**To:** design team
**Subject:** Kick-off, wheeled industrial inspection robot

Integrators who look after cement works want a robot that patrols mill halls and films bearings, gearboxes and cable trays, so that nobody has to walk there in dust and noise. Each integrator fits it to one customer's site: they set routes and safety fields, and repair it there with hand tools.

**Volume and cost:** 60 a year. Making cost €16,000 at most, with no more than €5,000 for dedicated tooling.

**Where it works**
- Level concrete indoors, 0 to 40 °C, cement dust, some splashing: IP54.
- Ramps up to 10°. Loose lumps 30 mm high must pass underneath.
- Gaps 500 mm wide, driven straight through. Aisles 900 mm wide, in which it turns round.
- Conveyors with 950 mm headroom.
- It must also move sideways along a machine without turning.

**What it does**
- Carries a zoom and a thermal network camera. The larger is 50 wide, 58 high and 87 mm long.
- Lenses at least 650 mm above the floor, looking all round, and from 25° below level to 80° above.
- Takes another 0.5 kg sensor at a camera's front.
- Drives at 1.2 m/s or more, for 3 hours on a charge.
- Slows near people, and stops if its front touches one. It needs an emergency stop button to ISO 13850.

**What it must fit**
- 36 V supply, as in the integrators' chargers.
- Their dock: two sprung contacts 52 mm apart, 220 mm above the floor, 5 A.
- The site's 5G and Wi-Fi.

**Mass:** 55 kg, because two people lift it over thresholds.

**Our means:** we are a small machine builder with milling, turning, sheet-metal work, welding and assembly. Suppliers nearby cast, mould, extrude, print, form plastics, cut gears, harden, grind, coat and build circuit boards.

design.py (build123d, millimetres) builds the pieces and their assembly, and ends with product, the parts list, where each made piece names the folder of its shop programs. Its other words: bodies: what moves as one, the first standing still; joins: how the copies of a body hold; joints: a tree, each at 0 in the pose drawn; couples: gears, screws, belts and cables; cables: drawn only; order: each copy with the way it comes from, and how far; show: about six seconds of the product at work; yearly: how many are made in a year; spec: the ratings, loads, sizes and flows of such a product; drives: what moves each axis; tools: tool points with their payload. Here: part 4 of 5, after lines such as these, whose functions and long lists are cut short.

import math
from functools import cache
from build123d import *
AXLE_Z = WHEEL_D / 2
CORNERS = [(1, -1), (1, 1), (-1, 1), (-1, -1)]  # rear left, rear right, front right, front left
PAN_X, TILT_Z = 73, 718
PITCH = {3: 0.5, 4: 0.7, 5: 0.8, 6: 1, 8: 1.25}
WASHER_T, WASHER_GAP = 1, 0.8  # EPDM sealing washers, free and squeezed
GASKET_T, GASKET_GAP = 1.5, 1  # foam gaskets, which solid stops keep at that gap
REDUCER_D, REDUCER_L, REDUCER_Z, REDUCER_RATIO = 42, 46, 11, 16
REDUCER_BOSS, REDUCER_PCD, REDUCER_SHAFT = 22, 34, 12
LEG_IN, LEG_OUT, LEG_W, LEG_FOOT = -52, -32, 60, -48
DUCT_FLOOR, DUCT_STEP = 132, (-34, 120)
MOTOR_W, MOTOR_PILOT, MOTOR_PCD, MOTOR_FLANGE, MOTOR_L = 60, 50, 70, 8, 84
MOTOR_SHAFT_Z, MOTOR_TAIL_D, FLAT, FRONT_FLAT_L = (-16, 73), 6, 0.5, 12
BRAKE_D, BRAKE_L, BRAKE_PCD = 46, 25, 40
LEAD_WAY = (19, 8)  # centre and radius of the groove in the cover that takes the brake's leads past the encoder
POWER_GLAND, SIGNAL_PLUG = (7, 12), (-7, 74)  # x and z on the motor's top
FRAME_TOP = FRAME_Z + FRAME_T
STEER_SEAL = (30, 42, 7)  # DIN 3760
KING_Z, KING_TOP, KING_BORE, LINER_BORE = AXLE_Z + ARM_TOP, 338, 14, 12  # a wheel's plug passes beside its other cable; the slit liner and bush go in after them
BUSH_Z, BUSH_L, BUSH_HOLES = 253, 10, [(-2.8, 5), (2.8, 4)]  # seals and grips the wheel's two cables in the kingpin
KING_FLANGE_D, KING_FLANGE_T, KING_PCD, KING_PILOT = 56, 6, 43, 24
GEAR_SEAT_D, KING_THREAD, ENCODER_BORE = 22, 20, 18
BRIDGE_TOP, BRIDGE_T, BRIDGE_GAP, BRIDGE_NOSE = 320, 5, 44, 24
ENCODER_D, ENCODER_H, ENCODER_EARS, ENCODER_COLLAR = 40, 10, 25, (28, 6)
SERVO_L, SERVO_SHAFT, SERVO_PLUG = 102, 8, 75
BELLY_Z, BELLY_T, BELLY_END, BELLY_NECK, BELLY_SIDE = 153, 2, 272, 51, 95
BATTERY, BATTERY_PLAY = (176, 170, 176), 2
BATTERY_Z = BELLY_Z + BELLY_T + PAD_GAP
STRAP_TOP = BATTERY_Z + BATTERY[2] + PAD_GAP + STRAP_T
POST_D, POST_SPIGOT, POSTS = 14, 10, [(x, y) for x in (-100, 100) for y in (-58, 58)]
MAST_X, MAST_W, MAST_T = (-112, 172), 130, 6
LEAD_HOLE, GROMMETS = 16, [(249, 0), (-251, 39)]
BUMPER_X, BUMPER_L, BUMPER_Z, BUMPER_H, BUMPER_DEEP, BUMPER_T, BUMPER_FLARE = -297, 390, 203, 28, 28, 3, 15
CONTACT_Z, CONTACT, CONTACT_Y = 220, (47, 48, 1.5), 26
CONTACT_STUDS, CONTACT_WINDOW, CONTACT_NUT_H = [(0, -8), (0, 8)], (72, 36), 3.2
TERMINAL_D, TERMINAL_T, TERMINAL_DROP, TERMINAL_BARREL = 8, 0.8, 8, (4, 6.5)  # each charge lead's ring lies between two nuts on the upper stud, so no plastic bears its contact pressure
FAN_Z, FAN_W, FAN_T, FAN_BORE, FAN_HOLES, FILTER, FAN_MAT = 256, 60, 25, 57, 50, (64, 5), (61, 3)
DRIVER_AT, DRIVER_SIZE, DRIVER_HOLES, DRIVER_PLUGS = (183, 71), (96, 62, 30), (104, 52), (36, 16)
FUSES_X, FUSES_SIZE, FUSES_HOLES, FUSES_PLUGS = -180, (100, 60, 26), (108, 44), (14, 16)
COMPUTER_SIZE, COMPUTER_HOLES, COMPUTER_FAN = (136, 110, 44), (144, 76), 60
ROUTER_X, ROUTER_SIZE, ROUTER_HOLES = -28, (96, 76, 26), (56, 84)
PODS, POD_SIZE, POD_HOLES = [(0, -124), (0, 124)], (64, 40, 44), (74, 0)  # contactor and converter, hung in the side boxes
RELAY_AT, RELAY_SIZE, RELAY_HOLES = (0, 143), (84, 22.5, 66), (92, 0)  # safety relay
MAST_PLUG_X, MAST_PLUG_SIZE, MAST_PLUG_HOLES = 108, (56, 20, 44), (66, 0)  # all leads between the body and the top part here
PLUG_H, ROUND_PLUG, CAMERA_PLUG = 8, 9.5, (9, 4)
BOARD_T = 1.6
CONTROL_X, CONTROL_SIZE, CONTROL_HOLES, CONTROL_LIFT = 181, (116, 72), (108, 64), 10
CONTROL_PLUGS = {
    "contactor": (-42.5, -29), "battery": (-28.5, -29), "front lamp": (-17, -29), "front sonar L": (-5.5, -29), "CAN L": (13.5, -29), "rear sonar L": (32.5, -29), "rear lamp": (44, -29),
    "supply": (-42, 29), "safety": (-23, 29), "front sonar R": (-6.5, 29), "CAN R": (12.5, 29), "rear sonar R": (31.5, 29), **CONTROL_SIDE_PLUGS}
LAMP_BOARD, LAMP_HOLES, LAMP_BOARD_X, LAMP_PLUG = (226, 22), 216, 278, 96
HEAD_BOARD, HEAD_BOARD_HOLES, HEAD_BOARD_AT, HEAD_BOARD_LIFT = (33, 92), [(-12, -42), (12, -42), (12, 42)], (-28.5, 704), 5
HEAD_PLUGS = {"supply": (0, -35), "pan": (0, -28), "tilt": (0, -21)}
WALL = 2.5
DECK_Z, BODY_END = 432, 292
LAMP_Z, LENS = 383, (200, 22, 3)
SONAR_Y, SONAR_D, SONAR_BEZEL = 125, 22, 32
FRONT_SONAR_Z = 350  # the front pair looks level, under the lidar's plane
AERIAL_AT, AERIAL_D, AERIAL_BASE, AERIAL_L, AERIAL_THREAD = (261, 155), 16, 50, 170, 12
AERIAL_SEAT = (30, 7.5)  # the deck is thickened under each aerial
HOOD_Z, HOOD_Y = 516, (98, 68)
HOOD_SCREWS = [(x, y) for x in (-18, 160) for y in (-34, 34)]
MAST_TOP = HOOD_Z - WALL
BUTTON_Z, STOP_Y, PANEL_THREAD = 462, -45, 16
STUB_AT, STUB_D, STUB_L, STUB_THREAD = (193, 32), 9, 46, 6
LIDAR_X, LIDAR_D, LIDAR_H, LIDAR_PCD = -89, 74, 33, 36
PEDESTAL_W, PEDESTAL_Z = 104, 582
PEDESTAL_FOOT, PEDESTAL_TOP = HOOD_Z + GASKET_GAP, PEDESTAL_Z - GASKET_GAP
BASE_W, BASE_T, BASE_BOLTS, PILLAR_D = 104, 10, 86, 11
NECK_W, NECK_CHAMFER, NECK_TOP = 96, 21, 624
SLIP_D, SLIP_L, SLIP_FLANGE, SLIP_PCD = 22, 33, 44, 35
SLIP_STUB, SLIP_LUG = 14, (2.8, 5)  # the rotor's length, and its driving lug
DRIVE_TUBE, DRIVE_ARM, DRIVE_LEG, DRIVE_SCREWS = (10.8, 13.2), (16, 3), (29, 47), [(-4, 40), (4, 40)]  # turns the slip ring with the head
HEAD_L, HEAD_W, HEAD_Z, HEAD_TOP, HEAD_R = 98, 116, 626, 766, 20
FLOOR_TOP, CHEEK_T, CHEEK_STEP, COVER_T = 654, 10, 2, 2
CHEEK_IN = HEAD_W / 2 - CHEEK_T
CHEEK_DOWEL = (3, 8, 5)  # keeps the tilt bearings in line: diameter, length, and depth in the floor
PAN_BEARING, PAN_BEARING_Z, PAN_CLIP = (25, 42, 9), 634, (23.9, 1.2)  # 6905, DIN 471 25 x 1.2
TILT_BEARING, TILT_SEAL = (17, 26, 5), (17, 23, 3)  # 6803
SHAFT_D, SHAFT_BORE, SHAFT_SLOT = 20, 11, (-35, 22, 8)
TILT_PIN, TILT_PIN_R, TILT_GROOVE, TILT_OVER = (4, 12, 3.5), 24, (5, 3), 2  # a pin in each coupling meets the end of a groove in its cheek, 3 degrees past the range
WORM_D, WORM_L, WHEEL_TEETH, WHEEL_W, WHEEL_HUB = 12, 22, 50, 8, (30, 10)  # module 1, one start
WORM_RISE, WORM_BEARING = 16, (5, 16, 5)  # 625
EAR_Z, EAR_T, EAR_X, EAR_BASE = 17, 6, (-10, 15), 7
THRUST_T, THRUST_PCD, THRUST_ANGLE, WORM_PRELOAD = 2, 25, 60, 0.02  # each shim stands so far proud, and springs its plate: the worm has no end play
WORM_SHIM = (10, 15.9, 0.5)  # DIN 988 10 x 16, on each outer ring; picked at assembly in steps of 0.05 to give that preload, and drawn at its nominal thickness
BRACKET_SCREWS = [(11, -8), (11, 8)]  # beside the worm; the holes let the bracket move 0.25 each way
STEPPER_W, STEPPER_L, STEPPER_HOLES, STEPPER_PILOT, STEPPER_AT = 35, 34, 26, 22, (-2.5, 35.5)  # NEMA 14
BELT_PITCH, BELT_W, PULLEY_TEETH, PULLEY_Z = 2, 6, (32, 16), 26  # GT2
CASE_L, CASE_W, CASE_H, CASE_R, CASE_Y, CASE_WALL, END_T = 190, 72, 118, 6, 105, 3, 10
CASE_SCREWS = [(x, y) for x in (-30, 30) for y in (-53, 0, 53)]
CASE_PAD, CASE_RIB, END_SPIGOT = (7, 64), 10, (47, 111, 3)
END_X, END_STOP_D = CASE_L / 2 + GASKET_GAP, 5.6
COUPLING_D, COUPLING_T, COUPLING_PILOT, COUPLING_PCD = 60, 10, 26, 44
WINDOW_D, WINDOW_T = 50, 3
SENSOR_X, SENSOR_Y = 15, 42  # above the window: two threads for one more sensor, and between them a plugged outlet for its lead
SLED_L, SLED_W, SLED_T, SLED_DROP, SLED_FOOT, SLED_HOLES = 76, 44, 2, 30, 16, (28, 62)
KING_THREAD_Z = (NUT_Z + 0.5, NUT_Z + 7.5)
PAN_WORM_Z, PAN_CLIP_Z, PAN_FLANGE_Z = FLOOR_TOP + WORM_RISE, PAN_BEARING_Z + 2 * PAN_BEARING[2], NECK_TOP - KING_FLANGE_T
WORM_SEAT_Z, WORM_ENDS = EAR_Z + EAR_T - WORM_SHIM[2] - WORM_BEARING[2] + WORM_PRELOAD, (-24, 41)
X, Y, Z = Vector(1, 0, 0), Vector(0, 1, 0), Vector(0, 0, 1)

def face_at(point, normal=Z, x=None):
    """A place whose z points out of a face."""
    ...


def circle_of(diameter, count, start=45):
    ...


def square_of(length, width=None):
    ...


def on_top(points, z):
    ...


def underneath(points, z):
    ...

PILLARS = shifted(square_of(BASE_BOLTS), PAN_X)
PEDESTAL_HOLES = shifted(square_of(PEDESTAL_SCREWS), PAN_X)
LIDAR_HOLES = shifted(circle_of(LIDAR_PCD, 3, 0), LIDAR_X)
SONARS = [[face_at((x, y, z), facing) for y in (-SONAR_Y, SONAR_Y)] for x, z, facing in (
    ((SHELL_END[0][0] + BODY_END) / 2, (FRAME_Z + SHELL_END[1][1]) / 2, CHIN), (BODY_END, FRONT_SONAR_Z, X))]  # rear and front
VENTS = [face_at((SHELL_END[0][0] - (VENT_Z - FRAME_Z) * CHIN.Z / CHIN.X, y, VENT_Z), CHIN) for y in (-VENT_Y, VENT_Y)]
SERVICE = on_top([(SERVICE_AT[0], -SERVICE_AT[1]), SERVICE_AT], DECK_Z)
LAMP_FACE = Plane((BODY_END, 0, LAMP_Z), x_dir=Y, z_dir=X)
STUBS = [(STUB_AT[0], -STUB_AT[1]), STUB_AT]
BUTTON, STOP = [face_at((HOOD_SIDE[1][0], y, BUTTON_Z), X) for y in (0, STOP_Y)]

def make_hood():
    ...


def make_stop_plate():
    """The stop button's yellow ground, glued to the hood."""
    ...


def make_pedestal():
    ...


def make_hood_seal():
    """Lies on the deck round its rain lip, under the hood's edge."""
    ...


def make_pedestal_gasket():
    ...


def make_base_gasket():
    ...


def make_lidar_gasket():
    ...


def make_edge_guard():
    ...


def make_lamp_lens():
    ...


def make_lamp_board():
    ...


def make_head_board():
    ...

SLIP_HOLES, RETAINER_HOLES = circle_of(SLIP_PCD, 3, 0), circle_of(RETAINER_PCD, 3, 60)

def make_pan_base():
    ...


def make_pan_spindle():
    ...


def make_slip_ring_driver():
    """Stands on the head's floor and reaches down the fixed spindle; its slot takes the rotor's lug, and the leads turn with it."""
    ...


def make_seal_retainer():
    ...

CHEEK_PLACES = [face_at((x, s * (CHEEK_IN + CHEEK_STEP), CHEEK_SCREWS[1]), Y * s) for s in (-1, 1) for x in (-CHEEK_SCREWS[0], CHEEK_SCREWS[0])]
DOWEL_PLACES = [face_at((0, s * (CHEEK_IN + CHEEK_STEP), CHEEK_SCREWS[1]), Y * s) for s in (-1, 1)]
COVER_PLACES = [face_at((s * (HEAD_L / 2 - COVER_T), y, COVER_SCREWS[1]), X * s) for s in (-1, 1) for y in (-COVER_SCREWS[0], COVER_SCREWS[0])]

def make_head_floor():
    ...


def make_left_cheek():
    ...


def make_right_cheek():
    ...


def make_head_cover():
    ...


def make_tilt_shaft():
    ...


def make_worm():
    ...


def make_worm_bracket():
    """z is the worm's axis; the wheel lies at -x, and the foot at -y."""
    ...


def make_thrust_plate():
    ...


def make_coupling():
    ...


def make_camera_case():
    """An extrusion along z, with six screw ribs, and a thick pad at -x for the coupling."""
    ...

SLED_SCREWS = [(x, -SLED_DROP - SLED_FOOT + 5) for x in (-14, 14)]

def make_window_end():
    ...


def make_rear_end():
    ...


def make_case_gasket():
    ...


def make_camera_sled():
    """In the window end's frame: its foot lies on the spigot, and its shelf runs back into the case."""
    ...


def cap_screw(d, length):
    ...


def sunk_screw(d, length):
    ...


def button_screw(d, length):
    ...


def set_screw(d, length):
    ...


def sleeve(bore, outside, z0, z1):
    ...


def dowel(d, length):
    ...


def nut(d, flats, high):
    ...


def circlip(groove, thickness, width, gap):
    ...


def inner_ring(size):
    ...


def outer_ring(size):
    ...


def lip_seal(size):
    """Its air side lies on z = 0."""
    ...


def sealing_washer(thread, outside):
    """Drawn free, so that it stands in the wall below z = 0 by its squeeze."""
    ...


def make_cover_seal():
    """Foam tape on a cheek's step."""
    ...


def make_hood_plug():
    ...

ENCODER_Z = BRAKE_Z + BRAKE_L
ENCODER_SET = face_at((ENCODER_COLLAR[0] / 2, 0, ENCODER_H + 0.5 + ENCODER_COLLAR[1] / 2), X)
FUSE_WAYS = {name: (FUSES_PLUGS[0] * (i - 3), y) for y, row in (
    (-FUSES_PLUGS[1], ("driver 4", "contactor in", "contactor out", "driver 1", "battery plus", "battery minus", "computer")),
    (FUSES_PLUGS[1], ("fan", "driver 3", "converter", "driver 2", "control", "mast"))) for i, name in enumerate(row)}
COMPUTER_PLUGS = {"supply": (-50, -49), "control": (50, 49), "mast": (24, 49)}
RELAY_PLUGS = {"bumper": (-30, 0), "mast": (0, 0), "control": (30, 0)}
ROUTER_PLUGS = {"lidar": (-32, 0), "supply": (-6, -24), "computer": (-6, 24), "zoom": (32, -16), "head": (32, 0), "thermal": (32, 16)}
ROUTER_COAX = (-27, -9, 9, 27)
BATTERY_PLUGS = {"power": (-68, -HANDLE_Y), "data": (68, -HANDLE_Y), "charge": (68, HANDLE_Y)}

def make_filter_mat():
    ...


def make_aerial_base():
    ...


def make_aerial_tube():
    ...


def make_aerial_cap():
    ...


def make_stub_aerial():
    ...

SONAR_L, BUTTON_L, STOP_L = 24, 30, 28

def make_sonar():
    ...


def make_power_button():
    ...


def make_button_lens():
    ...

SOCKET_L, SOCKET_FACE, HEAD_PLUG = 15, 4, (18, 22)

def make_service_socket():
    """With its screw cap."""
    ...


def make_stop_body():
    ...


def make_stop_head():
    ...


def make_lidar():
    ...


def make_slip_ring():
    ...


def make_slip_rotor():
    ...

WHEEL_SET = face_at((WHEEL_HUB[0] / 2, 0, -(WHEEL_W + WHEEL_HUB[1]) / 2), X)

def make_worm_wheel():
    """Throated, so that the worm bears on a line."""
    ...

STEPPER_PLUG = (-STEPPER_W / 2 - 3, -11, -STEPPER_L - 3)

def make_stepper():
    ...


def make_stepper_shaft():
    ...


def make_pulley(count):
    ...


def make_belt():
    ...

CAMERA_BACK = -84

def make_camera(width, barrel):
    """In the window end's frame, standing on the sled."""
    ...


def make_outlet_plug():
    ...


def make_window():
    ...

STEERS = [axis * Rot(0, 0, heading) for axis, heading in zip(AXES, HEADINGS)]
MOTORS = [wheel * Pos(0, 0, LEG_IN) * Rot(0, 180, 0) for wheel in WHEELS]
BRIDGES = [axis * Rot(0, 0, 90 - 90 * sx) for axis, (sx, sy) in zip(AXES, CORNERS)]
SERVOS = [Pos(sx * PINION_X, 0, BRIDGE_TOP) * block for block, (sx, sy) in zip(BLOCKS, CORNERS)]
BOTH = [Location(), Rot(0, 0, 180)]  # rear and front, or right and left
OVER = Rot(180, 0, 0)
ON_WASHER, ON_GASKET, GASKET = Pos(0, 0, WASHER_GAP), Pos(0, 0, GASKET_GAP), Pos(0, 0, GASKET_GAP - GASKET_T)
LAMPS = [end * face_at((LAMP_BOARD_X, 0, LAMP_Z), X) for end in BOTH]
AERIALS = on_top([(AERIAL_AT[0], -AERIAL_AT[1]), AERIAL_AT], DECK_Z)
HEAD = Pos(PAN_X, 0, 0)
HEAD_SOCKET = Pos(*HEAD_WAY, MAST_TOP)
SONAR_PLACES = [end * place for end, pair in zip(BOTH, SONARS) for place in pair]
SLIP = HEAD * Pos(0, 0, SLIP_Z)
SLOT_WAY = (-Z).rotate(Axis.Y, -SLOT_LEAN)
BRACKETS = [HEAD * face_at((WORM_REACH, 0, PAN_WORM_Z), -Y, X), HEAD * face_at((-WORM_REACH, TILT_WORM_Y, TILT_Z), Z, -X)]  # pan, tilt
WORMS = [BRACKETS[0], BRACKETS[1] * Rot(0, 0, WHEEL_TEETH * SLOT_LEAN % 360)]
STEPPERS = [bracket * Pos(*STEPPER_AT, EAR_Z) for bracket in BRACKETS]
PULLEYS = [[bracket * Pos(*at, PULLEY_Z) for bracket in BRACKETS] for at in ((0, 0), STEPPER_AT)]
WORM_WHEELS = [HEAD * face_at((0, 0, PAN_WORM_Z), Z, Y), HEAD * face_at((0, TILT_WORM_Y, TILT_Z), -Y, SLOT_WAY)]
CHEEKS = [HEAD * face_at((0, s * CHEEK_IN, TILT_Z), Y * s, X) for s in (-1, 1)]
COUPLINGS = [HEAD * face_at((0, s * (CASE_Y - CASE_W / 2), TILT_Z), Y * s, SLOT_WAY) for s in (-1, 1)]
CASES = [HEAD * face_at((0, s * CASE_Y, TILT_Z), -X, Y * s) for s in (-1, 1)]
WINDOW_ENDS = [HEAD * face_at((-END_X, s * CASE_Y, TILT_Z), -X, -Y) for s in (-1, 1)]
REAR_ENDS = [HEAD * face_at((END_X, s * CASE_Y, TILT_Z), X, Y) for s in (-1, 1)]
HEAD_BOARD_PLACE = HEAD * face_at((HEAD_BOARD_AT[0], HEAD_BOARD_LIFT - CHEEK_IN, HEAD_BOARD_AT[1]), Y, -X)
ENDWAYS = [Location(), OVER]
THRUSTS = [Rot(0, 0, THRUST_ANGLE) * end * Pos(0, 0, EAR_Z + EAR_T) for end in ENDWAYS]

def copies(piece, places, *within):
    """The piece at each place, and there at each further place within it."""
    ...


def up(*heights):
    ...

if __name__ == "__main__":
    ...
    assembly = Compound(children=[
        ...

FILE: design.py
        *copies(make_edge_guard(), BOTH),  # Edge guard
        *copies(make_lamp_lens(), BOTH, Location(LAMP_FACE.offset(-LENS[2]))),  # Lamp lens
        *copies(sleeve(3, 4, -4, 0), LAMPS, underneath(square_of(LAMP_HOLES, 0), BOARD_T)),  # Lamp insert
        *copies(make_lamp_board(), LAMPS),  # Lamp board
        *copies(cap_screw(3, 6), LAMPS, underneath(square_of(LAMP_HOLES, 0), 0)),  # Lamp screw
        *copies(sealing_washer(SONAR_D, SONAR_BEZEL), SONAR_PLACES),  # Sonar gasket
        *copies(make_sonar(), SONAR_PLACES, ON_WASHER),  # Sonar
        *copies(nut(SONAR_D, 26, 2.5), SONAR_PLACES, up(-WALL - 2.5)),  # Sonar nut
        *copies(make_filter_mat(), BOTH[1:], VENTS, up(-WALL)),  # Filter mat
        *copies(sealing_washer(AERIAL_THREAD, AERIAL_D), AERIALS),  # Aerial gasket
        *copies(make_aerial_base(), AERIALS, ON_WASHER),  # Aerial base
        *copies(make_aerial_tube(), AERIALS, ON_WASHER),  # Aerial tube
        *copies(make_aerial_cap(), AERIALS, ON_WASHER),  # Aerial cap
        *copies(nut(AERIAL_THREAD, 15, 2.5), AERIALS, up(-AERIAL_SEAT[1] - 2.5)),  # Aerial nut
        Pos(0, 0, DECK_Z) * make_hood_seal(),  # Hood seal-1
        Location() * make_hood(),  # Hood-1
        *copies(make_hood_plug(), on_top(POSTS, HOOD_Z)),  # Hood plug
        *copies(button_screw(4, 8), on_top(HOOD_SCREWS, HOOD_Z)),  # Hood screw
        *copies(sealing_washer(STUB_THREAD, STUB_D + 1), on_top(STUBS, HOOD_Z)),  # Stub gasket
        *copies(make_stub_aerial(), on_top(STUBS, HOOD_Z), ON_WASHER),  # Stub aerial
        *copies(nut(STUB_THREAD, 8, 2), on_top(STUBS, MAST_TOP - 2)),  # Stub nut
        *copies(sealing_washer(PANEL_THREAD, 19), [BUTTON, STOP, *SERVICE]),  # Button gasket
        BUTTON * ON_WASHER * make_power_button(),  # Power button-1
        BUTTON * ON_WASHER * make_button_lens(),  # Button lens-1
        Pos(LIDAR_X, 0, HOOD_Z) * make_lidar_gasket(),  # Lidar gasket-1
        Pos(LIDAR_X, 0, HOOD_Z) * ON_GASKET * make_lidar(),  # Lidar-1
        *copies(cap_screw(3, 8), underneath(LIDAR_HOLES, MAST_TOP)),  # Lidar screw
        Pos(0, 0, HOOD_Z) * GASKET * make_pedestal_gasket(),  # Pedestal gasket-1
        Location() * make_pedestal(),  # Pedestal-1
        *copies(button_screw(4, 12), on_top(PEDESTAL_HOLES, PEDESTAL_FOOT + WALL)),  # Pedestal screw
        STOP * make_stop_plate(),  # Stop plate-1
        STOP * ON_WASHER * make_stop_body(),  # Stop button-1
        STOP * ON_WASHER * make_stop_head(),  # Stop button head-1
        SERVICE[0] * ON_WASHER * make_power_button(),  # Release button-1
        SERVICE[1] * ON_WASHER * make_service_socket(),  # Service socket-1
        *copies(nut(PANEL_THREAD, 19, 2.5), [place * Pos(0, 0, -WALL - 2.5) for place in (BUTTON, STOP, *SERVICE)] + [HEAD_SOCKET * Pos(0, 0, -MAST_T - 2.5)]),  # Panel nut

        HEAD * Pos(0, 0, PEDESTAL_TOP) * GASKET * make_base_gasket(),  # Base gasket-1
        HEAD * make_pan_base(),  # Pan base-1
        *copies(sleeve(6.4, 12, 0, 1.6), on_top(PILLARS, PEDESTAL_Z + BASE_T)),  # Base washer
        *copies(cap_screw(6, 20), on_top(PILLARS, PEDESTAL_Z + BASE_T + 1.6)),  # Base screw
        SLIP * make_slip_ring(),  # Slip ring-1
        SLIP * make_slip_rotor(),  # Slip ring rotor-1
        *copies(cap_screw(3, 8), [SLIP], underneath(SLIP_HOLES, -2.5)),  # Slip ring screw
        HEAD * make_pan_spindle(),  # Pan spindle-1
        *copies(sunk_screw(5, 16), [HEAD], on_top(circle_of(KING_PCD, 4), NECK_TOP)),  # Pan spindle screw
        HEAD * make_head_floor(),  # Head floor-1
        *copies(outer_ring(PAN_BEARING), [HEAD], up(PAN_BEARING_Z, PAN_BEARING_Z + PAN_BEARING[2])),  # Pan bearing outer
        *copies(inner_ring(PAN_BEARING), [HEAD], up(PAN_BEARING_Z, PAN_BEARING_Z + PAN_BEARING[2])),  # Pan bearing inner
        HEAD * make_seal_retainer(),  # Seal retainer-1
        HEAD * Pos(0, 0, HEAD_Z) * lip_seal(STEER_SEAL),  # Pan seal-1
        *copies(sunk_screw(3, 16), [HEAD], underneath(RETAINER_HOLES, HEAD_Z)),  # Retainer screw
        HEAD * Pos(0, 0, PAN_CLIP_Z) * circlip(*PAN_CLIP, 3, 3),  # Pan circlip-1
        *copies(make_worm_wheel(), WORM_WHEELS),  # Worm wheel
        *copies(set_screw(5, 5), WORM_WHEELS, WHEEL_SET, up(5 - FLAT - (WHEEL_HUB[0] - SHAFT_D) / 2)),  # Wheel screw
        HEAD * make_slip_ring_driver(),  # Slip ring driver-1
        *copies(cap_screw(3, 10), [HEAD], on_top(DRIVE_SCREWS, FLOOR_TOP + DRIVE_ARM[1])),  # Driver screw
        *copies(make_worm_bracket(), BRACKETS),  # Worm bracket
        *copies(make_worm(), WORMS),  # Worm
        *copies(outer_ring(WORM_BEARING), BRACKETS, ENDWAYS, up(WORM_SEAT_Z)),  # Worm bearing outer
        *copies(inner_ring(WORM_BEARING), BRACKETS, ENDWAYS, up(WORM_SEAT_Z)),  # Worm bearing inner
        *copies(sleeve(*WORM_SHIM[:2], 0, WORM_SHIM[2]), BRACKETS, ENDWAYS, up(WORM_SEAT_Z + WORM_BEARING[2])),  # Worm shim
        *copies(make_thrust_plate(), BRACKETS, THRUSTS),  # Thrust plate
        *copies(sunk_screw(3, 8), BRACKETS, THRUSTS, on_top(square_of(THRUST_PCD, 0), THRUST_T)),  # Thrust screw
        *copies(make_stepper(), STEPPERS),  # Stepper
        *copies(make_stepper_shaft(), STEPPERS),  # Stepper shaft
        *copies(cap_screw(3, 10), STEPPERS, on_top(square_of(STEPPER_HOLES), EAR_T)),  # Stepper screw
        *copies(make_pulley(PULLEY_TEETH[0]), PULLEYS[0]),  # Worm pulley
        *copies(make_pulley(PULLEY_TEETH[1]), PULLEYS[1]),  # Motor pulley
        *copies(set_screw(3, 4), PULLEYS[0] + PULLEYS[1], face_at((-6.5, 0, 12), -X)),  # Pulley screw
        *copies(make_belt(), PULLEYS[0], up(1.5)),  # Belt
        *copies(cap_screw(4, 16), BRACKETS, [face_at((x, EAR_BASE - WORM_RISE, z), Y) for x, z in BRACKET_SCREWS]),  # Bracket screw
        CHEEKS[0] * make_left_cheek(),  # Left cheek-1
        CHEEKS[1] * make_right_cheek(),  # Right cheek-1
        *copies(cap_screw(5, 12), [HEAD], CHEEK_PLACES, up(CHEEK_T - CHEEK_STEP - 4)),  # Cheek screw
        *copies(dowel(*CHEEK_DOWEL[:2]), [HEAD], DOWEL_PLACES, up(-CHEEK_DOWEL[2])),  # Cheek dowel
        *copies(outer_ring(TILT_BEARING), CHEEKS),  # Tilt bearing outer
        *copies(inner_ring(TILT_BEARING), CHEEKS),  # Tilt bearing inner
        *copies(lip_seal(TILT_SEAL), CHEEKS, Pos(0, 0, CHEEK_T - 0.5) * OVER),  # Tilt seal
        *copies(sleeve(3.2, 6, 0, HEAD_BOARD_LIFT), [HEAD_BOARD_PLACE], on_top(HEAD_BOARD_HOLES, -HEAD_BOARD_LIFT)),  # Head spacer
        HEAD_BOARD_PLACE * make_head_board(),  # Head board-1
        *copies(cap_screw(3, 12), [HEAD_BOARD_PLACE], on_top(HEAD_BOARD_HOLES, BOARD_T)),  # Head board screw
        *copies(make_cover_seal(), [HEAD], [Pos(0, s * (CHEEK_IN + CHEEK_STEP / 2), 0) for s in (-1, 1)]),  # Cover seal
        HEAD * make_head_cover(),  # Head cover-1
        *copies(button_screw(3, 8), [HEAD], COVER_PLACES, up(COVER_T - 0.1)),  # Cover screw
        HEAD * face_at((0, 0, TILT_Z), Y, SLOT_WAY.cross(Y)) * make_tilt_shaft(),  # Tilt shaft-1
        *copies(make_coupling(), COUPLINGS),  # Coupling
        *copies(dowel(*TILT_PIN[:2]), COUPLINGS, Pos(-TILT_PIN_R, 0, -COUPLING_T - TILT_PIN[2])),  # Tilt stop pin
        *copies(sunk_screw(4, 16), COUPLINGS, underneath(circle_of(COUPLING_PCD, 4), -COUPLING_T)),  # Coupling screw
        *copies(set_screw(5, 10), COUPLINGS, face_at((TILT_BEARING[0] / 2 - FLAT + 10, 0, -COUPLING_T / 2), X)),  # Coupling set screw
        *copies(make_camera_case(), CASES),  # Camera case
        *copies(make_case_gasket(), WINDOW_ENDS + REAR_ENDS, up(-GASKET_GAP), GASKET),  # Case gasket
        *copies(make_window_end(), WINDOW_ENDS),  # Window end
        *copies(make_rear_end(), REAR_ENDS),  # Rear end
        *copies(cap_screw(3, 16), WINDOW_ENDS + REAR_ENDS, on_top(CASE_SCREWS, END_T - 3.2)),  # End screw
        WINDOW_ENDS[0] * Pos(0, 0, END_T - WINDOW_T - 1) * make_window(),  # Glass window-1
        WINDOW_ENDS[1] * Pos(0, 0, END_T - WINDOW_T - 1) * make_window(),  # Germanium window-1
        *copies(make_outlet_plug(), WINDOW_ENDS, Pos(0, SENSOR_Y, END_T)),  # Outlet plug
        *copies(make_camera_sled(), WINDOW_ENDS),  # Camera sled
        *copies(cap_screw(3, 8), WINDOW_ENDS, underneath(SLED_SCREWS, -END_SPIGOT[2] - SLED_T)),  # Sled screw
        WINDOW_ENDS[0] * make_camera(50, 38),  # Zoom camera-1
        WINDOW_ENDS[1] * make_camera(42, 32),  # Thermal camera-1
        *copies(button_screw(3, 6), WINDOW_ENDS, [face_at((0, -SLED_DROP - SLED_T, -END_SPIGOT[2] - h), -Y) for h in SLED_HOLES]),  # Camera screw
    ])


# ---------------------------------------------------------------- cables
def spot(place, x=0, y=0, z=0):
    return (place * Pos(x, y, z)).position


def way(place, axis=Z):
    return list(spot(place, *axis) - spot(place))


def cable(d, *stations, finish="black rubber"):
    """A cable through corners, each a point on the chassis or (body, point), bent to a radius of 3.2 d."""
    on = [s[0] if isinstance(s[0] if isinstance(s, tuple) else 0, str) else "chassis" for s in stations]
    at = [Vector(s[1] if body != "chassis" else s) for s, body in zip(stations, on)]
    legs = [(b - a).normalized() for a, b in zip(at, at[1:])]
    through = [(on[0], at[0], legs[0])]
    for body, p, a, b in zip(on[1:], at[1:], legs, legs[1:]):
        half = math.radians(a.get_angle(b)) / 2
        back = 3.2 * d * math.tan(half)
        through += [(body, p - a * back, a), (body, p + b * back, b)] if back > 0.2 else [(body, p, a)]
    through.append((on[-1], at[-1], legs[-1]))
    return {"d": d, "finish": finish, "through": [[body, [round(v, 2) for v in p], [round(v, 3) for v in a]] for body, p, a in through]}


def arch(start, height, *via, end):
    """Up from one plug, across at that height, and down on to another."""
    return [start, *[(x, y, height) for x, y, *_ in (start, *via, end)], end]


def driver_plug(k, i, j):
    sx, sy = CORNERS[k]
    return (sx * (DRIVER_AT[0] + i * DRIVER_PLUGS[0]), sy * (DRIVER_AT[1] + j * DRIVER_PLUGS[1]), FRAME_TOP + DRIVER_SIZE[2] + PLUG_H)


def fuse(name):
    return (FUSES_X + FUSE_WAYS[name][0], FUSE_WAYS[name][1], FRAME_TOP + FUSES_SIZE[2] + PLUG_H)


def control(name):
    return (CONTROL_X + CONTROL_PLUGS[name][0], CONTROL_PLUGS[name][1], FRAME_TOP + CONTROL_LIFT + BOARD_T + 7)


def computer(name):
    return (*COMPUTER_PLUGS[name], STRAP_TOP + COMPUTER_SIZE[2] + PLUG_H)


def battery(name, x=0):
    return (BATTERY_PLUGS[name][0] + x, BATTERY_PLUGS[name][1], BATTERY_Z + BATTERY[2] + PLUG_H)


def router(name):
    return (ROUTER_X + ROUTER_PLUGS[name][0], ROUTER_PLUGS[name][1], MAST_TOP - MAST_T - ROUTER_SIZE[2] - PLUG_H)


def relay(name):
    return (RELAY_AT[0] + RELAY_PLUGS[name][0], RELAY_AT[1], FRAME_TOP + RELAY_SIZE[2] + PLUG_H)


def mast_plug(y):
    return (MAST_PLUG_X, y, MAST_TOP - MAST_T - MAST_PLUG_SIZE[2])


def mast_socket(side, y, z=488):
    return (MAST_PLUG_X + side * MAST_PLUG_SIZE[1] / 2, y, z)


def corner_cables(k):
    (sx, sy), link, steer = CORNERS[k], f"carrier {k + 1}", STEERS[k]
    top, duct, ((left, thick), (right, thin)) = AXLE_Z + MOTOR_W / 2, LEG_IN + 5, BUSH_HOLES
    on = lambda x, y, z: (link, spot(steer, x, y, z))
    in_motor = lambda *at: (link, spot(MOTORS[k], *at))

    def through_kingpin(side, height, plug):
        x, y, _ = spot(steer, 0, side)
        return [on(duct, side, AXLE_Z + DUCT_FLOOR + 4), on(0, side, AXLE_Z + DUCT_FLOOR + 4), on(0, side, KING_TOP), (x, y, height), (*plug[:2], height), plug]

    power, signal, groove = LEG_IN - POWER_GLAND[1], LEG_IN - SIGNAL_PLUG[1] + 17, sum(LEAD_WAY) - 2
    servo, encoder = spot(SERVOS[k], 0, -REDUCER_D / 2 - PLUG_H, SERVO_PLUG), spot(BRIDGES[k], -ENCODER_D / 2 - 3, 0, BRIDGE_TOP + ENCODER_H / 2)
    lane = [(116, sy * 98), (-116, sy * 98)] if sx > 0 else []
    return [
        cable(thick, on(power, -POWER_GLAND[0], top + 13), on(power, -POWER_GLAND[0], top + 22), on(duct, left, top + 56), *through_kingpin(left, 392, driver_plug(k, -1, 1)), finish="orange rubber"),
        cable(thin, on(signal, -SIGNAL_PLUG[0], top + PLUG_H), on(duct - 22, -SIGNAL_PLUG[0] - 3, top + PLUG_H), on(duct, 3, top + PLUG_H + 22), *through_kingpin(right, 406, driver_plug(k, 0, -1))),
        cable(2, in_motor(BRAKE_D / 2, 0, ENCODER_Z - 14), in_motor(groove, 0, ENCODER_Z - 10), in_motor(groove, 0, ENCODER_Z + 8), in_motor(14, 16, ENCODER_Z + 8),
              in_motor(0, 19, SIGNAL_PLUG[1]), in_motor(SIGNAL_PLUG[0], MOTOR_W / 2 - 4, SIGNAL_PLUG[1])),  # the brake's leads
        cable(5, servo, (servo.X, driver_plug(k, 1, 1)[1], servo.Z), driver_plug(k, 1, 1), finish="orange rubber"),
        cable(3, encoder, encoder - X * 12 * sx, (encoder.X - 12 * sx, encoder.Y, 356), (*driver_plug(k, 0, 1)[:2], 356), driver_plug(k, 0, 1)),
        cable(7, *arch(driver_plug(k, -1, -1), 374 if sx > 0 else 358, *lane, end=fuse(f"driver {k + 1}")), finish="red rubber")]

def side_cables(sy):
    side, rear, front = ("L", 0, 3) if sy < 0 else ("R", 1, 2)
    tails = [[spot(end * pair[sy * sx > 0] * ON_WASHER, 0, 0, -SONAR_L - more) for more in (0, 12)] for end, pair, sx in zip(BOTH, SONARS, (1, -1))]
    level = MAST_TOP - MAST_T - ROUTER_SIZE[2] / 2
    coax = [(ROUTER_X + ROUTER_SIZE[0] / 2 + PLUG_H, sy * y, level) for y in ROUTER_COAX[2:]]
    aerial, stub = (AERIAL_AT[0], sy * AERIAL_AT[1]), (STUB_AT[0], sy * STUB_AT[1])
    crimp, crimp_z = BELLY_END - CONTACT_NUT_H - TERMINAL_BARREL[1], CONTACT_Z + CONTACT_STUDS[1][1] - TERMINAL_DROP
    behind, ahead = driver_plug(rear, 1, -1), driver_plug(front, 1, -1)
    return [
        cable(4.5, *arch(control(f"CAN {side}"), 352, end=(behind[0], behind[1] - sy * 2.4, behind[2])), finish="purple rubber"),
        cable(4.5, *arch((behind[0], behind[1] + sy * 2.4, behind[2]), 366, (200, sy * 108), (-200, sy * 108), end=ahead), finish="purple rubber"),
        cable(3, tails[0][0], *arch(tuple(tails[0][1]), 346, (240, sy * 50), end=control(f"rear sonar {side}"))),
        cable(3, tails[1][0], *arch(tuple(tails[1][1]), FRONT_SONAR_Z, (-240, sy * 114), (120, sy * 114), end=control(f"front sonar {side}"))[1:]),
        cable(3, (*aerial, DECK_Z + WASHER_GAP - 12), (*aerial, 406), (250, sy * 60, 414), (150, sy * 24, 436), (*mast_plug(sy * 24)[:2], 436), mast_plug(sy * 24)),
        cable(3, mast_socket(-1, sy * 20, level), (60, sy * 20, level), (44, coax[0][1], level), coax[0]),
        cable(3, (*stub, HOOD_Z + WASHER_GAP - 10), (*stub, level - 2), (130, sy * 38, level), (70, sy * 38, level), (46, coax[1][1], level), coax[1]),
        cable(4, (crimp, sy * CONTACT_Y, crimp_z), (GROMMETS[0][0], sy * CONTACT_Y, crimp_z), (GROMMETS[0][0], sy * 2.4, 270),
              *arch((GROMMETS[0][0], sy * 2.4, FRAME_TOP), 398 - sy * 2.5, (118, 74), end=battery("charge", sy * 5)), finish="red rubber" if sy < 0 else "black rubber")]


def head_cables():
    on = lambda x, y, z, body="head": (body, spot(HEAD, x, y, z))
    start, outside = spot(SLIP, 0, 0, SLIP_STUB).Z, SLOT_WAY * 14
    plug = {name: spot(HEAD_BOARD_PLACE, *at, BOARD_T + 6) - X * PAN_X for name, at in HEAD_PLUGS.items()}
    into = lambda name, y: [on(plug[name].X, y, plug[name].Z), on(*plug[name])]
    pan, tilt = (spot(stepper, *STEPPER_PLUG) - X * PAN_X for stepper in STEPPERS)
    back = -END_X - CAMERA_BACK + 5
    cameras = [
        cable(2.5, on(2 * s, -1.5, start), on(2 * s, -1.5, 688), on(outside.X, y, 688), on(outside.X, y, TILT_Z + outside.Z, "cameras"), on(0, y, TILT_Z, "cameras"),
              on(0, s * 72, TILT_Z, "cameras"), on(0, s * 88, TILT_Z, "cameras"), on(30, s * 88, TILT_Z, "cameras"), on(30, s * CASE_Y, TILT_Z, "cameras"), on(back, s * CASE_Y, TILT_Z, "cameras"),
              finish="blue rubber") for s, y in ((-1, SHAFT_SLOT[0] - 3), (1, SHAFT_SLOT[0] + 3))]
    return cameras + [
        cable(2.5, on(0, 2, start), on(0, 2, 686), on(-33, 2, 686), on(-33, -18, plug["supply"].Z), *into("supply", -27), finish="red rubber"),
        cable(2.5, on(*pan), on(-2, pan.Y, pan.Z), on(-7, 0, 682), *into("pan", -20)),
        cable(2.5, on(*tilt), on(3, tilt.Y, tilt.Z), on(3, -10, 694), on(-6, -18, plug["tilt"].Z), *into("tilt", -22))]


def top_cables():
    """All that lifts off with the hood."""
    slip, outlet = spot(SLIP, 0, 0, -SLIP_L), spot(HEAD_SOCKET, -HEAD_PLUG[0], 0, HEAD_PLUG[1])
    socket = lambda x, y: tuple(spot(HEAD_SOCKET, x, y, -SOCKET_L))
    lidar = lambda x: (LIDAR_X + x, 0, HOOD_Z + GASKET_GAP)
    button = spot(BUTTON * ON_WASHER, 0, 0, -BUTTON_L)
    stop = spot(STOP * ON_WASHER, 0, 0, -STOP_L)
    to_router = lambda name, y: [mast_socket(-1, y), *arch((56, y, 488), 448, end=router(name))]
    return [
        cable(6, outlet, *[(x, y, outlet.Z) for x, y in ((24, 0), (8, -10), (-22, -10))], (-22, 29, 540), (45, 29, 545), (PAN_X, 0, 545), slip),  # the loop lets the neck be held up to plug it in
        *[cable(3, *arch(socket(-2, y), 458, end=router(name)), finish="blue rubber") for name, y in (("zoom", -4), ("head", 0), ("thermal", 4))],
        cable(3, socket(3, 0), (PAN_X + 3, 0, 488), mast_socket(-1, 0), finish="red rubber"),
        cable(3, *to_router("supply", -13), finish="red rubber"),
        cable(4, *to_router("computer", 13), finish="blue rubber"),
        cable(4, *arch(lidar(-2.5), 487, (LIDAR_X + 6, -45), (56, -45), (74, -25), end=mast_socket(-1, -25, 487))[:-1], finish="red rubber"),
        cable(3, *arch(lidar(2.5), 455, end=router("lidar")), finish="blue rubber"),
        cable(4, stop, (180, STOP_Y, BUTTON_Z), (140, 0, 488), mast_socket(1, 0), finish="yellow rubber"),
        cable(4, button, (180, 0, BUTTON_Z), (140, 14, 488), mast_socket(1, 14))]


def body_cables():
    pod = lambda k, x, y=0: (x, PODS[k][1] + y, FRAME_TOP + PLUG_H)
    lamps = [spot(lamp, LAMP_PLUG, 0, -7) for lamp in LAMPS]
    release, service = spot(SERVICE[0] * ON_WASHER, 0, 0, -BUTTON_L), spot(SERVICE[1] * ON_WASHER, 0, 0, -SOCKET_L)
    x, y = GROMMETS[1]
    return [
        cable(5.5, *arch(battery("power", 5), 394, (-124, -78), end=fuse("battery plus")), finish="red rubber"),
        cable(5.5, *arch(battery("power", -5), 384, (-118, -72), end=fuse("battery minus"))),
        cable(5.5, *arch(pod(0, -3, -3), 412, (-120, -92), (-170, -40), end=fuse("contactor in")), finish="red rubber"),
        cable(5.5, *arch(pod(0, -3, 3), 403, (-120, -88), end=fuse("contactor out")), finish="red rubber"),
        cable(4, *arch(pod(0, 4), 340, (116, -78), end=control("contactor"))),
        cable(4, *arch(battery("data"), 358, (112, -72), end=control("battery"))),
        cable(7, *arch(pod(1, 0), 402, (-120, 88), end=fuse("converter")), finish="red rubber"),
        cable(5, *arch(fuse("control"), 348, (-116, 82), (116, 82), end=control("supply")), finish="red rubber"),
        cable(4, *arch(fuse("computer"), 410, end=computer("supply")), finish="red rubber"),
        cable(4, *arch(computer("control"), 408, (80, 36), end=control("computer"))),
        cable(5, *arch(relay("control"), 388, (120, 84), end=control("safety")), finish="yellow rubber"),
        cable(4, *arch(fuse("mast"), 426, end=mast_plug(-5)), finish="red rubber"),
        cable(4, *arch(computer("mast"), 416, end=mast_plug(-14)), finish="blue rubber"),
        cable(5, *arch(relay("mast"), 422, (50, 60), end=mast_plug(14)), finish="yellow rubber"),
        cable(4, *arch(control("mast"), 416, end=mast_plug(5))),
        cable(3, *arch(tuple(service), 386, end=tuple(release + Y * 2.5)), finish="red rubber"),
        cable(3, *arch(tuple(release - Y * 2.5), 382, (-200, -72), (-130, -72), (-100, -84), (116, -84), (112, -20), end=control("release"))),
        cable(3, lamps[0], lamps[0] - X * 20, (*control("rear lamp")[:2], LAMP_Z), control("rear lamp")),
        cable(3, lamps[1], lamps[1] + X * 20, (-200, -104, 384), (124, -104, 384), (*control("front lamp")[:2], 384), control("front lamp")),
        cable(3, (x - 2.5, FAN_W / 2, FAN_Z), (x - 2.5, y + 1, FAN_Z), *arch((x - 2.5, y + 1, FRAME_TOP), 342, (x - 4, 18), end=fuse("fan"))),
        cable(4, (BUMPER_X, 0, BUMPER_Z), (-BELLY_END - 8, 0, BUMPER_Z + 3), (x + 2, 0, BUMPER_Z + 3), (x + 2, y - 1, BUMPER_Z + 3), (x + 2, y - 1, 366), (-130, 36, 366), (-116, 76, 388),
              (*relay("bumper")[:2], 388), relay("bumper"), finish="yellow rubber")]


# ---------------------------------------------------------------- pieces
def named(name, *numbers):
    return [f"{name}-{n}" for n in numbers]


def first(name, count):
    return named(name, *range(1, count + 1))


def share(name, k, each=1):
    """The copies that belong to corner, end or side k."""
    return named(name, *range(each * k + 1, each * k + each + 1))


def made(material, finish, *names, **more):
    return {name: {"folder": name.lower().replace(" ", "_"), "material": material, "finish": finish, **more} for name in names}


def bought(what, *names, **more):
    return {name: {"bought": what, **more} for name in names}


def unit(what, *parts):
    """Each part is (name, material, finish, grams), and perhaps its threads or other words."""
    return {name: {"bought": what, "material": material, "finish": finish, "grams": grams, **(more[0] if more else {})} for name, material, finish, grams, *more in parts}


def threads(d, spans, male=False, pitch=None):
    return {"threads": [{"male": male, "d": d, "pitch": pitch or PITCH[d], "from": list(a), "to": list(b)} for a, b in spans]}


def axial(d, z0, z1, points=((0, 0),), **how):
    return threads(d, [((x, y, z0), (x, y, z1)) for x, y in points], **how)


def bearing(what, name, grams):
    return unit(what, (f"{name} outer", "bearing steel", "ground steel", 0.65 * grams), (f"{name} inner", "bearing steel", "ground steel", 0.35 * grams))


def panel_nut(name, d, pitch, flats, high, grams):
    return unit(f"hex lock nut M{d}x{pitch}, {flats} across flats, {high} high", (name, "brass", "nickel", grams, axial(d, 0, high, pitch=pitch)))


def panel_gasket(name, d, grams):
    return unit(f"flat EPDM sealing washer for M{d}, {WASHER_T} thick", (name, "rubber EPDM", "black rubber", grams))


ALLOY, SHEET_ALLOY, STEEL, SHAFT_STEEL = "aluminium 6061-T6", "aluminium 5052-H32", "mild steel S235", "steel C45"
BLACK, WHITE, GRAPHITE, BLACK_ZINC = "#17181c paint", "#f4f4f2 paint", "#43444e paint", "#202226 zinc steel"
SOFT = {"flexible": True}
CAMERA_THREADS = threads(3, [((0, -SLED_DROP, -END_SPIGOT[2] - h), (0, 6 - SLED_DROP, -END_SPIGOT[2] - h)) for h in SLED_HOLES])
PULLEY_THREAD = threads(3, [((-6.5, 0, 12), (-2.5, 0, 12))])
PIECES = {
    **made(STEEL, BLACK, "Frame plate", "Belly side", "Belly floor", "Post", "Lifting bar", "Bumper arm", "Bumper beam"),
    **made(SHEET_ALLOY, "#2c2e36 paint", "Side box", "Edge guard"),
    **made(SHEET_ALLOY, "aluminium", "Battery strap", "Mast plate", "Camera sled"),
    **made(SHEET_ALLOY, GRAPHITE, "Head cover"),
    **made(SHEET_ALLOY, "#f5c800 paint", "Stop plate"),
    **made("ABS", "black plastic", "Contact base"),
    **made("copper", "copper", "Charge contact"),
    **made("foam", "black rubber", "Battery pad", "Lid gasket", "Case gasket", "Lidar gasket", "Base gasket"),  # closed-cell EPDM
    **made("foam", "#d6d6d8 rubber", "Hood seal", "Pedestal gasket"),
    **made("stainless steel 304", "stainless steel", "Thrust plate"),
    **made(ALLOY, "#2c2e36 anodised aluminium", "Corner block", "Stop tab", "Ribbed lid"),
    **made(ALLOY, "#17181c anodised aluminium", "Carrier", "Motor housing", "Motor cover", "Hub cap"),
    **made(ALLOY, "aluminium", "Hub", "Wheel dish", "Steering bridge", "Inner spacer", "Outer spacer", "Worm bracket", "Seal retainer"),
    **made(ALLOY, GRAPHITE, "Pan base", "Head floor", "Left cheek", "Right cheek", "Coupling", "Window end", "Rear end"),
    **made("aluminium 6063-T6", GRAPHITE, "Camera case"),
    **made(SHAFT_STEEL, "blackened steel", "Drive flange", "Rotor shaft", "Steering gear", "Steering pinion", "Worm", "Tilt shaft"),
    **made(SHAFT_STEEL, BLACK_ZINC, "Wheel spindle", "Pan spindle", "Motor shield"),  # the seals' tracks on spindles and kingpins are hardened and plunge-ground
    **made(SHAFT_STEEL, BLACK_ZINC, "Kingpin", **axial(KING_THREAD, *KING_THREAD_Z, male=True, pitch=1)),
    **made("free-cutting steel 11SMnPb30", "zinc steel", "Pillar"),
    **made("PA12", WHITE, "Rear shell", "Front shell", "Side shell", "Hood"),
    **made("PA12", "#9c9fab paint", "Pedestal"),
    **made("PA12", "white plastic", "Slip ring driver"),
    **made("acrylic", "#ff9418 plastic", "Lamp lens"),
    **made("FR4", "green", "Lamp board", "Control board", "Head board"),
    **bought("ISO4762 M3x6", "Encoder screw", "Lamp screw"), **bought("ISO4762 M3x8", "Lidar screw", "Slip ring screw", "Sled screw"), **bought("ISO4762 M3x10", "Stepper screw", "Driver screw"),
    **bought("ISO4762 M3x12", "Head board screw"), **bought("ISO4762 M3x16", "Control screw", "End screw"), **bought("ISO4762 M3x35", "Brake screw"), **bought("ISO4762 M3x45", "Tie screw"),
    **bought("ISO4762 M4x12", "Shell screw"), **bought("ISO4762 M4x16", "Bracket screw"),
    **bought("ISO4762 M5x12", "Cheek screw", finish="stainless steel"), **bought("ISO4762 M5x35", "Motor screw"),
    **bought("ISO4762 M6x16", "Pillar screw"), **bought("ISO4762 M6x45", "Bridge screw"), **bought("ISO4762 M6x20", "Base screw", finish="stainless steel"),
    **bought("ISO7380 M3x6", "Camera screw"), **bought("ISO7380 M3x8", "Cover screw"),
    **bought("ISO7380 M4x6", "Computer screw", "Unit screw", "Router screw", "Connector screw", "Pod screw", "Strap screw", "Box screw"),
    **bought("ISO7380 M4x8", "Hood screw"), **bought("ISO7380 M4x12", "Flange screw", "Pedestal screw", "Fan screw"),
    **bought("ISO7380 M4x35", "Tab screw", finish="stainless steel"), **bought("ISO7380 M6x10", "Bumper screw"),
    **bought("ISO10642 M3x8", "Thrust screw", "Contact screw"), **bought("ISO10642 M3x10", "Lid screw"), **bought("ISO10642 M3x16", "Retainer screw"), **bought("ISO10642 M4x10", "Cap screw", finish="stainless steel"),
    **bought("ISO10642 M4x12", "Servo screw", "Reducer screw"), **bought("ISO10642 M4x16", "Coupling screw", "Post screw"), **bought("ISO10642 M4x30", "Rim screw"),
    **bought("ISO10642 M5x16", "Kingpin screw", "Pan spindle screw"),
    **bought("ISO4026 M3x4", "Pulley screw"), **bought("ISO4026 M3x5", "Encoder set screw"), **bought("ISO4026 M4x5", "Pinion screw"), **bought("ISO4026 M5x5", "Wheel screw"), **bought("ISO4026 M5x10", "Coupling set screw"),
    **bought("ISO2338 3x8", "Cheek dowel"), **bought("ISO2338 4x10", "Kingpin dowel"), **bought("ISO2338 4x12", "Tilt stop pin"), **bought("ISO2338 5x20", "Block dowel"),
    **bought("ISO4032 M4", "Contact nut"), **bought("ISO4035 M4", "Terminal nut"), **bought("ISO7089 M6", "Base washer"),
    **bought("INSERT M3x4", "Lid insert", "Lamp insert"), **bought("INSERT M4x6", "Shell insert"), **bought("CLINCH M3", "Belly nut"), **bought("CLINCH M4", "Strap nut"), **bought("STUD M4x12", "Contact stud"),
    **bought("BEARING 688", "Motor bearing outer", "Motor bearing inner"), **bought("BEARING 625", "Worm bearing outer", "Worm bearing inner"),
    **bought("BEARING 6803", "Tilt bearing outer", "Tilt bearing inner"),
    **bearing("ball bearing 6810-2RS, 50 x 65 x 7", "Hub bearing", 52), **bearing("angular contact ball bearing 7005, 25 x 47 x 12", "Kingpin bearing", 75),
    **bearing("ball bearing 6905-2RS, 25 x 42 x 9", "Pan bearing", 42),
    **unit("wave spring washer for a 16 mm bearing, 0.25 thick, 1.7 high free", ("Wave washer", "spring steel", "blackened steel", 0.12, SOFT)),
    **unit("shim ring DIN 988 10 x 16 x 0.5, from a set of 0.1 to 0.5", ("Worm shim", "steel", "steel", 0.5)),
    **unit("rotary shaft seal 30 x 42 x 7, type A, nbr", ("Kingpin seal", "rubber", "black rubber", 10), ("Pan seal", "rubber", "black rubber", 10)),
    **unit("rotary shaft seal 55 x 68 x 8, type A, nbr", ("Hub seal", "rubber", "black rubber", 20)),
    **unit("rotary shaft seal 17 x 23 x 3, type G, nbr", ("Tilt seal", "rubber", "black rubber", 1.5)),
    **unit("shaft circlip DIN 471 50 x 2, groove 47 x 2.15", ("Hub circlip", "spring steel", "blackened steel", 10, SOFT)),
    **unit("shaft circlip DIN 471 25 x 1.2, groove 23.9 x 1.3", ("Pan circlip", "spring steel", "blackened steel", 2, SOFT)),
    **unit("parallel key DIN 6885 A 4 x 4 x 12", ("Gear key", "steel C45", "steel", 1.4)),
    **unit("slotted bearing lock nut KM 4, M20x1", ("Lock nut", "steel", "steel", 19, axial(KING_THREAD, 0, 6, pitch=1))),
    **unit("spacer sleeve 3.2 x 6 x 10", ("Control spacer", "brass", "nickel", 1.7)), **unit("spacer sleeve 3.2 x 6 x 5", ("Head spacer", "brass", "nickel", 0.8)),
    **unit("rubber snap-in grommet for a 16 mm hole in 5 mm plate, bore 11", ("Grommet", "rubber", "black rubber", 2)),
    **unit("rubber snap-in grommet for a 10 mm hole in 2 mm sheet, bore 5", ("Nose grommet", "rubber", "black rubber", 1)),
    **unit("rubber snap-in grommet for a 16 mm hole in 6 mm plate, bore 11", ("Mast grommet", "rubber", "black rubber", 2)),
    **panel_gasket("Sonar gasket", SONAR_D, 0.4), **panel_gasket("Aerial gasket", AERIAL_THREAD, 0.1),
    **panel_gasket("Button gasket", PANEL_THREAD, 0.1), **panel_gasket("Stub gasket", STUB_THREAD, 0.06),
    **unit("self-adhesive EPDM foam tape 5 x 3, cut to length", ("Frame seal", "foam", "black rubber", 2)),
    **unit("self-adhesive EPDM foam tape 10 x 3, cut to length", ("Tongue seal", "foam", "black rubber", 0.5)),
    **unit("slit two-hole sealing insert for a 14 mm bore, 10 long, for cables of 4 and 5 mm", ("Kingpin bush", "rubber", "black rubber", 1.3)),
    **unit("self-adhesive EPDM foam tape 2 x 1.5, cut to length", ("Cover seal", "foam", "black rubber", 0.15)),
    **unit("push-in silicone blanking plug for a 10 mm hole", ("Hood plug", "silicone", "#f4f4f2 rubber", 0.3)),
    **unit("slit PTFE tube 14 x 12, cut to length", ("Kingpin liner", "PTFE", "white plastic", 7)),
    **panel_nut("Sonar nut", SONAR_D, 1, 26, 2.5, 4), **panel_nut("Aerial nut", AERIAL_THREAD, 1, 15, 2.5, 2),
    **panel_nut("Panel nut", PANEL_THREAD, 1, 19, 2.5, 2.5), **panel_nut("Stub nut", STUB_THREAD, 0.75, 8, 2, 0.5),
    **unit("solid rubber tyre 200 x 50, bore 110", ("Tyre", "rubber NR", "#3b3b38 rubber", 950)),
    **unit("planetary reducer 42 mm, two stages, 16 to 1, with floating sun pinion, 12 N m, 24 N m peak", ("Reducer housing", "steel", "steel", 200, axial(4, REDUCER_Z, REDUCER_Z - 8, circle_of(REDUCER_PCD, 4))),
           ("Reducer input", "steel", "ground steel", 25), ("Reducer output", "steel", "ground steel", 155)),
    **unit("frameless brushless motor 50 x 14 with 36 V winding, 0.42 N m, 1.2 N m peak, Hall board and side leads", ("Stator", "laminated silicon steel", "steel", 69), ("Windings", "copper, potted", "copper", 43),
           ("Hall board", "glass-epoxy board", "green", 2), ("Rotor", "steel ring with neodymium magnets", "nickel", 49)),
    **unit("power-off spring brake 46 x 25 with D-bore hub 6, 0.5 N m, 24 V 7 W", ("Brake", STEEL, "zinc steel", 177), ("Brake disc", "steel hub, aluminium disc with linings", "black linings", 13)),
    **unit("magnetic kit encoder 28 mm, 14 bit, 5 V", ("Motor encoder", "PBT", "black plastic", 14), ("Encoder magnet", "steel hub with magnet", "nickel", 3)),
    **unit("cable gland M8 x 1.25, for 3 to 5 mm, IP68", ("Motor gland", "brass", "black plastic", 7, axial(8, 0, -4, male=True))),
    **unit("blanking plug M8 x 1.25, 8 long, with seal, IP68", ("Outlet plug", "brass", "nickel", 6, axial(8, 0, -8, male=True))),
    **unit("M8 panel connector with angled plug, 12 poles", ("Signal plug", "brass", "black plastic", 9, axial(8, 0, -4, male=True))),
    **unit("brushless servo gear motor 42 mm, 36 V 60 W, planetary 16 to 1, 2.5 N m, 5 N m peak, keyed shaft 8, encoder",
           ("Steering servo", "steel and aluminium", "black paint", 720, axial(4, 0, 8, circle_of(REDUCER_PCD, 4))), ("Servo shaft", "steel", "ground steel", 14)),
    **unit("hollow-shaft absolute encoder 40 mm, bore 18, 17 bit, 5 V", ("Steering encoder", "aluminium", "blue plastic", 25), ("Steering encoder ring", "steel", "steel", 30, threads(3, [(spot(ENCODER_SET), spot(ENCODER_SET, 0, 0, -5))]))),
    **unit("two-axis servo driver 24 to 48 V, 2 x 15 A peak, CAN, with safe torque off, safe speed limit, 24 V logic and brake supply, and brake release input", ("Driver", "aluminium", "#30343a paint", 290)),
    **unit("programmable two-channel safety relay 24 V 3 W, with instant and delayed contacts 3 A and contactor monitoring", ("Safety relay", "PA6", "yellow plastic", 170)),
    **unit("latching hybrid connector 56 x 20, 24 contacts 5 A, Ethernet and two coax, with its plug", ("Mast connector", "zinc", "grey paint", 90)),
    **unit("axial fan 60 x 60 x 25, 24 V 2 W, 38 m3/h, with M4 inserts", ("Fan", "PBT", "black plastic", 55, axial(4, 0, -8, square_of(FAN_HOLES)))),
    **unit("fan guard 60 mm with dust filter mat and snap-in grille, IP54", ("Fan filter", "ABS", "black plastic", 7), ("Fan mat", "foam", "black rubber", 0.3), ("Fan grille", "ABS", "black plastic", 2.5)),
    **unit("self-adhesive dust filter mat G3, 5 thick, cut to size", ("Filter mat", "foam", "black rubber", 0.4)),
    **unit("crimp ring terminal M4, tinned, angled, for 2.5 mm2, 27 A", ("Ring terminal", "copper", "nickel", 0.9)),
    **unit("fuse and distribution block, 13 ways, 58 V, with 40 A main fuse", ("Fuse block", "PA6", "grey plastic", 210)),
    **unit("industrial computer 24 V 25 W, with fan-cooled heat sink and inertial sensor", ("Computer", "aluminium", "aluminium", 950)),
    **unit("5G and Wi-Fi router with four Ethernet ports and RS-485 port, 24 V 8 W", ("Router", "steel", "blue paint", 330)),
    **unit("sealed DC contactor 60 V 80 A, with mirror contact, coil 24 V 4 W", ("Contactor", "PA6", "black plastic", 230)),
    **unit("potted DC-DC converter 36 V to 24 V, 150 W", ("Converter", "aluminium", "aluminium", 220)),
    **unit("LiFePO4 battery pack 36 V 20 Ah, 60 A peak, with handles, protection board, thermistor, gauge and charge detection on CAN, wake input and fused, diode-blocked charge port",
           ("Battery", "lithium iron phosphate cells in a steel case", "#24456e paint", 7800)),
    **unit("self-adhesive safety edge 26 x 25, 390 long, normally closed contact chain, four wires, 24 V 0.5 A", ("Safety edge", "rubber EPDM", "black rubber", 184)),
    **unit("5G rod aerial 16 x 170, M12 bulkhead", ("Aerial base", "brass", "nickel", 45, axial(AERIAL_THREAD, 0, -12, male=True, pitch=1)),
           ("Aerial tube", "glass fibre", "black plastic", 22), ("Aerial cap", "aluminium", "aluminium", 5)),
    **unit("Wi-Fi stub aerial 9 x 46, bulkhead", ("Stub aerial", "TPU", "black plastic", 7, axial(STUB_THREAD, 0, -10, male=True, pitch=0.75))),
    **unit("ultrasonic range sensor M22, 5 V, IP67", ("Sonar", "PBT", "#b9b8b4 plastic", 18, axial(SONAR_D, 0, -SONAR_L, male=True, pitch=1))),
    **unit("latching power push button 16 mm, two poles, lit green 24 V, 3 A", ("Power button", "stainless steel", "stainless steel", 14, axial(PANEL_THREAD, 0, -20, male=True, pitch=1)),
           ("Button lens", "PC", "#5ee0a0 plastic", 0.3)),
    **unit("momentary push button 16 mm, 24 V 3 A, IP67", ("Release button", "stainless steel", "stainless steel", 14, axial(PANEL_THREAD, 0, -20, male=True, pitch=1))),
    **unit("panel socket M16, two poles, 24 V 4 A, with screw cap, IP67", ("Service socket", "brass", "nickel", 22, axial(PANEL_THREAD, 0, -SOCKET_L, male=True, pitch=1))),
    **unit("circular panel socket M12, 17 poles 1.5 A", ("Head socket", "brass", "nickel", 20, {"threads": axial(PANEL_THREAD, 0, -SOCKET_L, male=True, pitch=1)["threads"] + axial(12, SOCKET_FACE, -5, pitch=1)["threads"]})),
    **unit("angled cable plug M12 with coupling screw, 17 poles 1.5 A", ("Head plug", "TPU and brass", "black plastic", 16, axial(12, SOCKET_FACE, -4, male=True, pitch=1))),
    **unit("emergency stop button 16 mm, 24 mm head, twist release, 2 NC", ("Stop button", "PA6", "black plastic", 10, axial(PANEL_THREAD, 0, -10, male=True, pitch=1)),
           ("Stop button head", "PA6", "red plastic", 5)),
    **unit("360 degree scanning lidar 74 x 33, 24 V 4 W, Ethernet, two field outputs, IP65", ("Lidar", "aluminium and PC", "#27304a plastic", 210, axial(3, 0, 6, circle_of(LIDAR_PCD, 3, 0)))),
    **unit("capsule slip ring 22 mm, 18 ways 2 A, two Ethernet links, with driving lug", ("Slip ring", "PBT", "black plastic", 24), ("Slip ring rotor", "PBT and gold-plated rings", "black plastic", 8)),
    **unit("throated bronze worm wheel, module 1, 50 teeth, 8 wide, bore 20, for a worm of 12, greased",
           ("Worm wheel", "phosphor bronze", "bronze", 150, threads(5, [(spot(WHEEL_SET), spot(WHEEL_SET, 0, 0, (SHAFT_D - WHEEL_HUB[0]) / 2))]))),
    **unit("closed-loop stepper motor 35 x 43, 0.18 N m, 0.8 A, with multi-turn absolute encoder",
           ("Stepper", "laminated steel and aluminium", "black paint", 190, axial(3, 0, -4.5, square_of(STEPPER_HOLES))), ("Stepper shaft", "stainless steel", "ground steel", 8)),
    **unit("timing pulley GT2, 32 teeth, 6 mm belt, bore 5", ("Worm pulley", "aluminium 6061", "aluminium", 9, PULLEY_THREAD)),
    **unit("timing pulley GT2, 16 teeth, 6 mm belt, bore 5", ("Motor pulley", "aluminium 6061", "aluminium", 3.3, PULLEY_THREAD)),
    **unit("timing belt round-tooth 2 mm, 6 wide, endless, 120 long, 60 teeth", ("Belt", "rubber", "black rubber", 0.9, SOFT)),
    **unit("20x zoom network camera block, 24 V 5 W", ("Zoom camera", "steel, glass and boards", "black paint", 270, CAMERA_THREADS)),
    **unit("thermal network camera core 640 x 512 with 19 mm lens, 24 V 3 W", ("Thermal camera", "aluminium, germanium and boards", "black paint", 190, CAMERA_THREADS)),
    **unit("coated glass window 50 x 3", ("Glass window", "glass", "clear", 15)), **unit("coated germanium window 50 x 3", ("Germanium window", "germanium", "#2a2630 glass", 31)),
}


# ---------------------------------------------------------------- bodies, joints and drives
def group_of(k, *entries):
    return [copy for entry in entries for copy in share(*((entry, k) if isinstance(entry, str) else (entry[0], k, entry[1])))]


# Dowels (m6) and shaft seals bring their own oversize, and are drawn at the nominal size
BODIES, JOINTS, COUPLES, DRIVES, JOINS = {"chassis": ["Frame plate-1"]}, [], [], [], []


def join(kind, k, piece, to, each=1):
    JOINS.extend([copy, to if "-" in to else f"{to}-{k + 1}", kind] for copy in share(piece, k, each))


def hinge(name, on, moves, place, **more):
    JOINTS.append({"name": name, "type": "hinge", "on": on, "moves": moves, "at": list(spot(place)), "axis": way(place), **more})
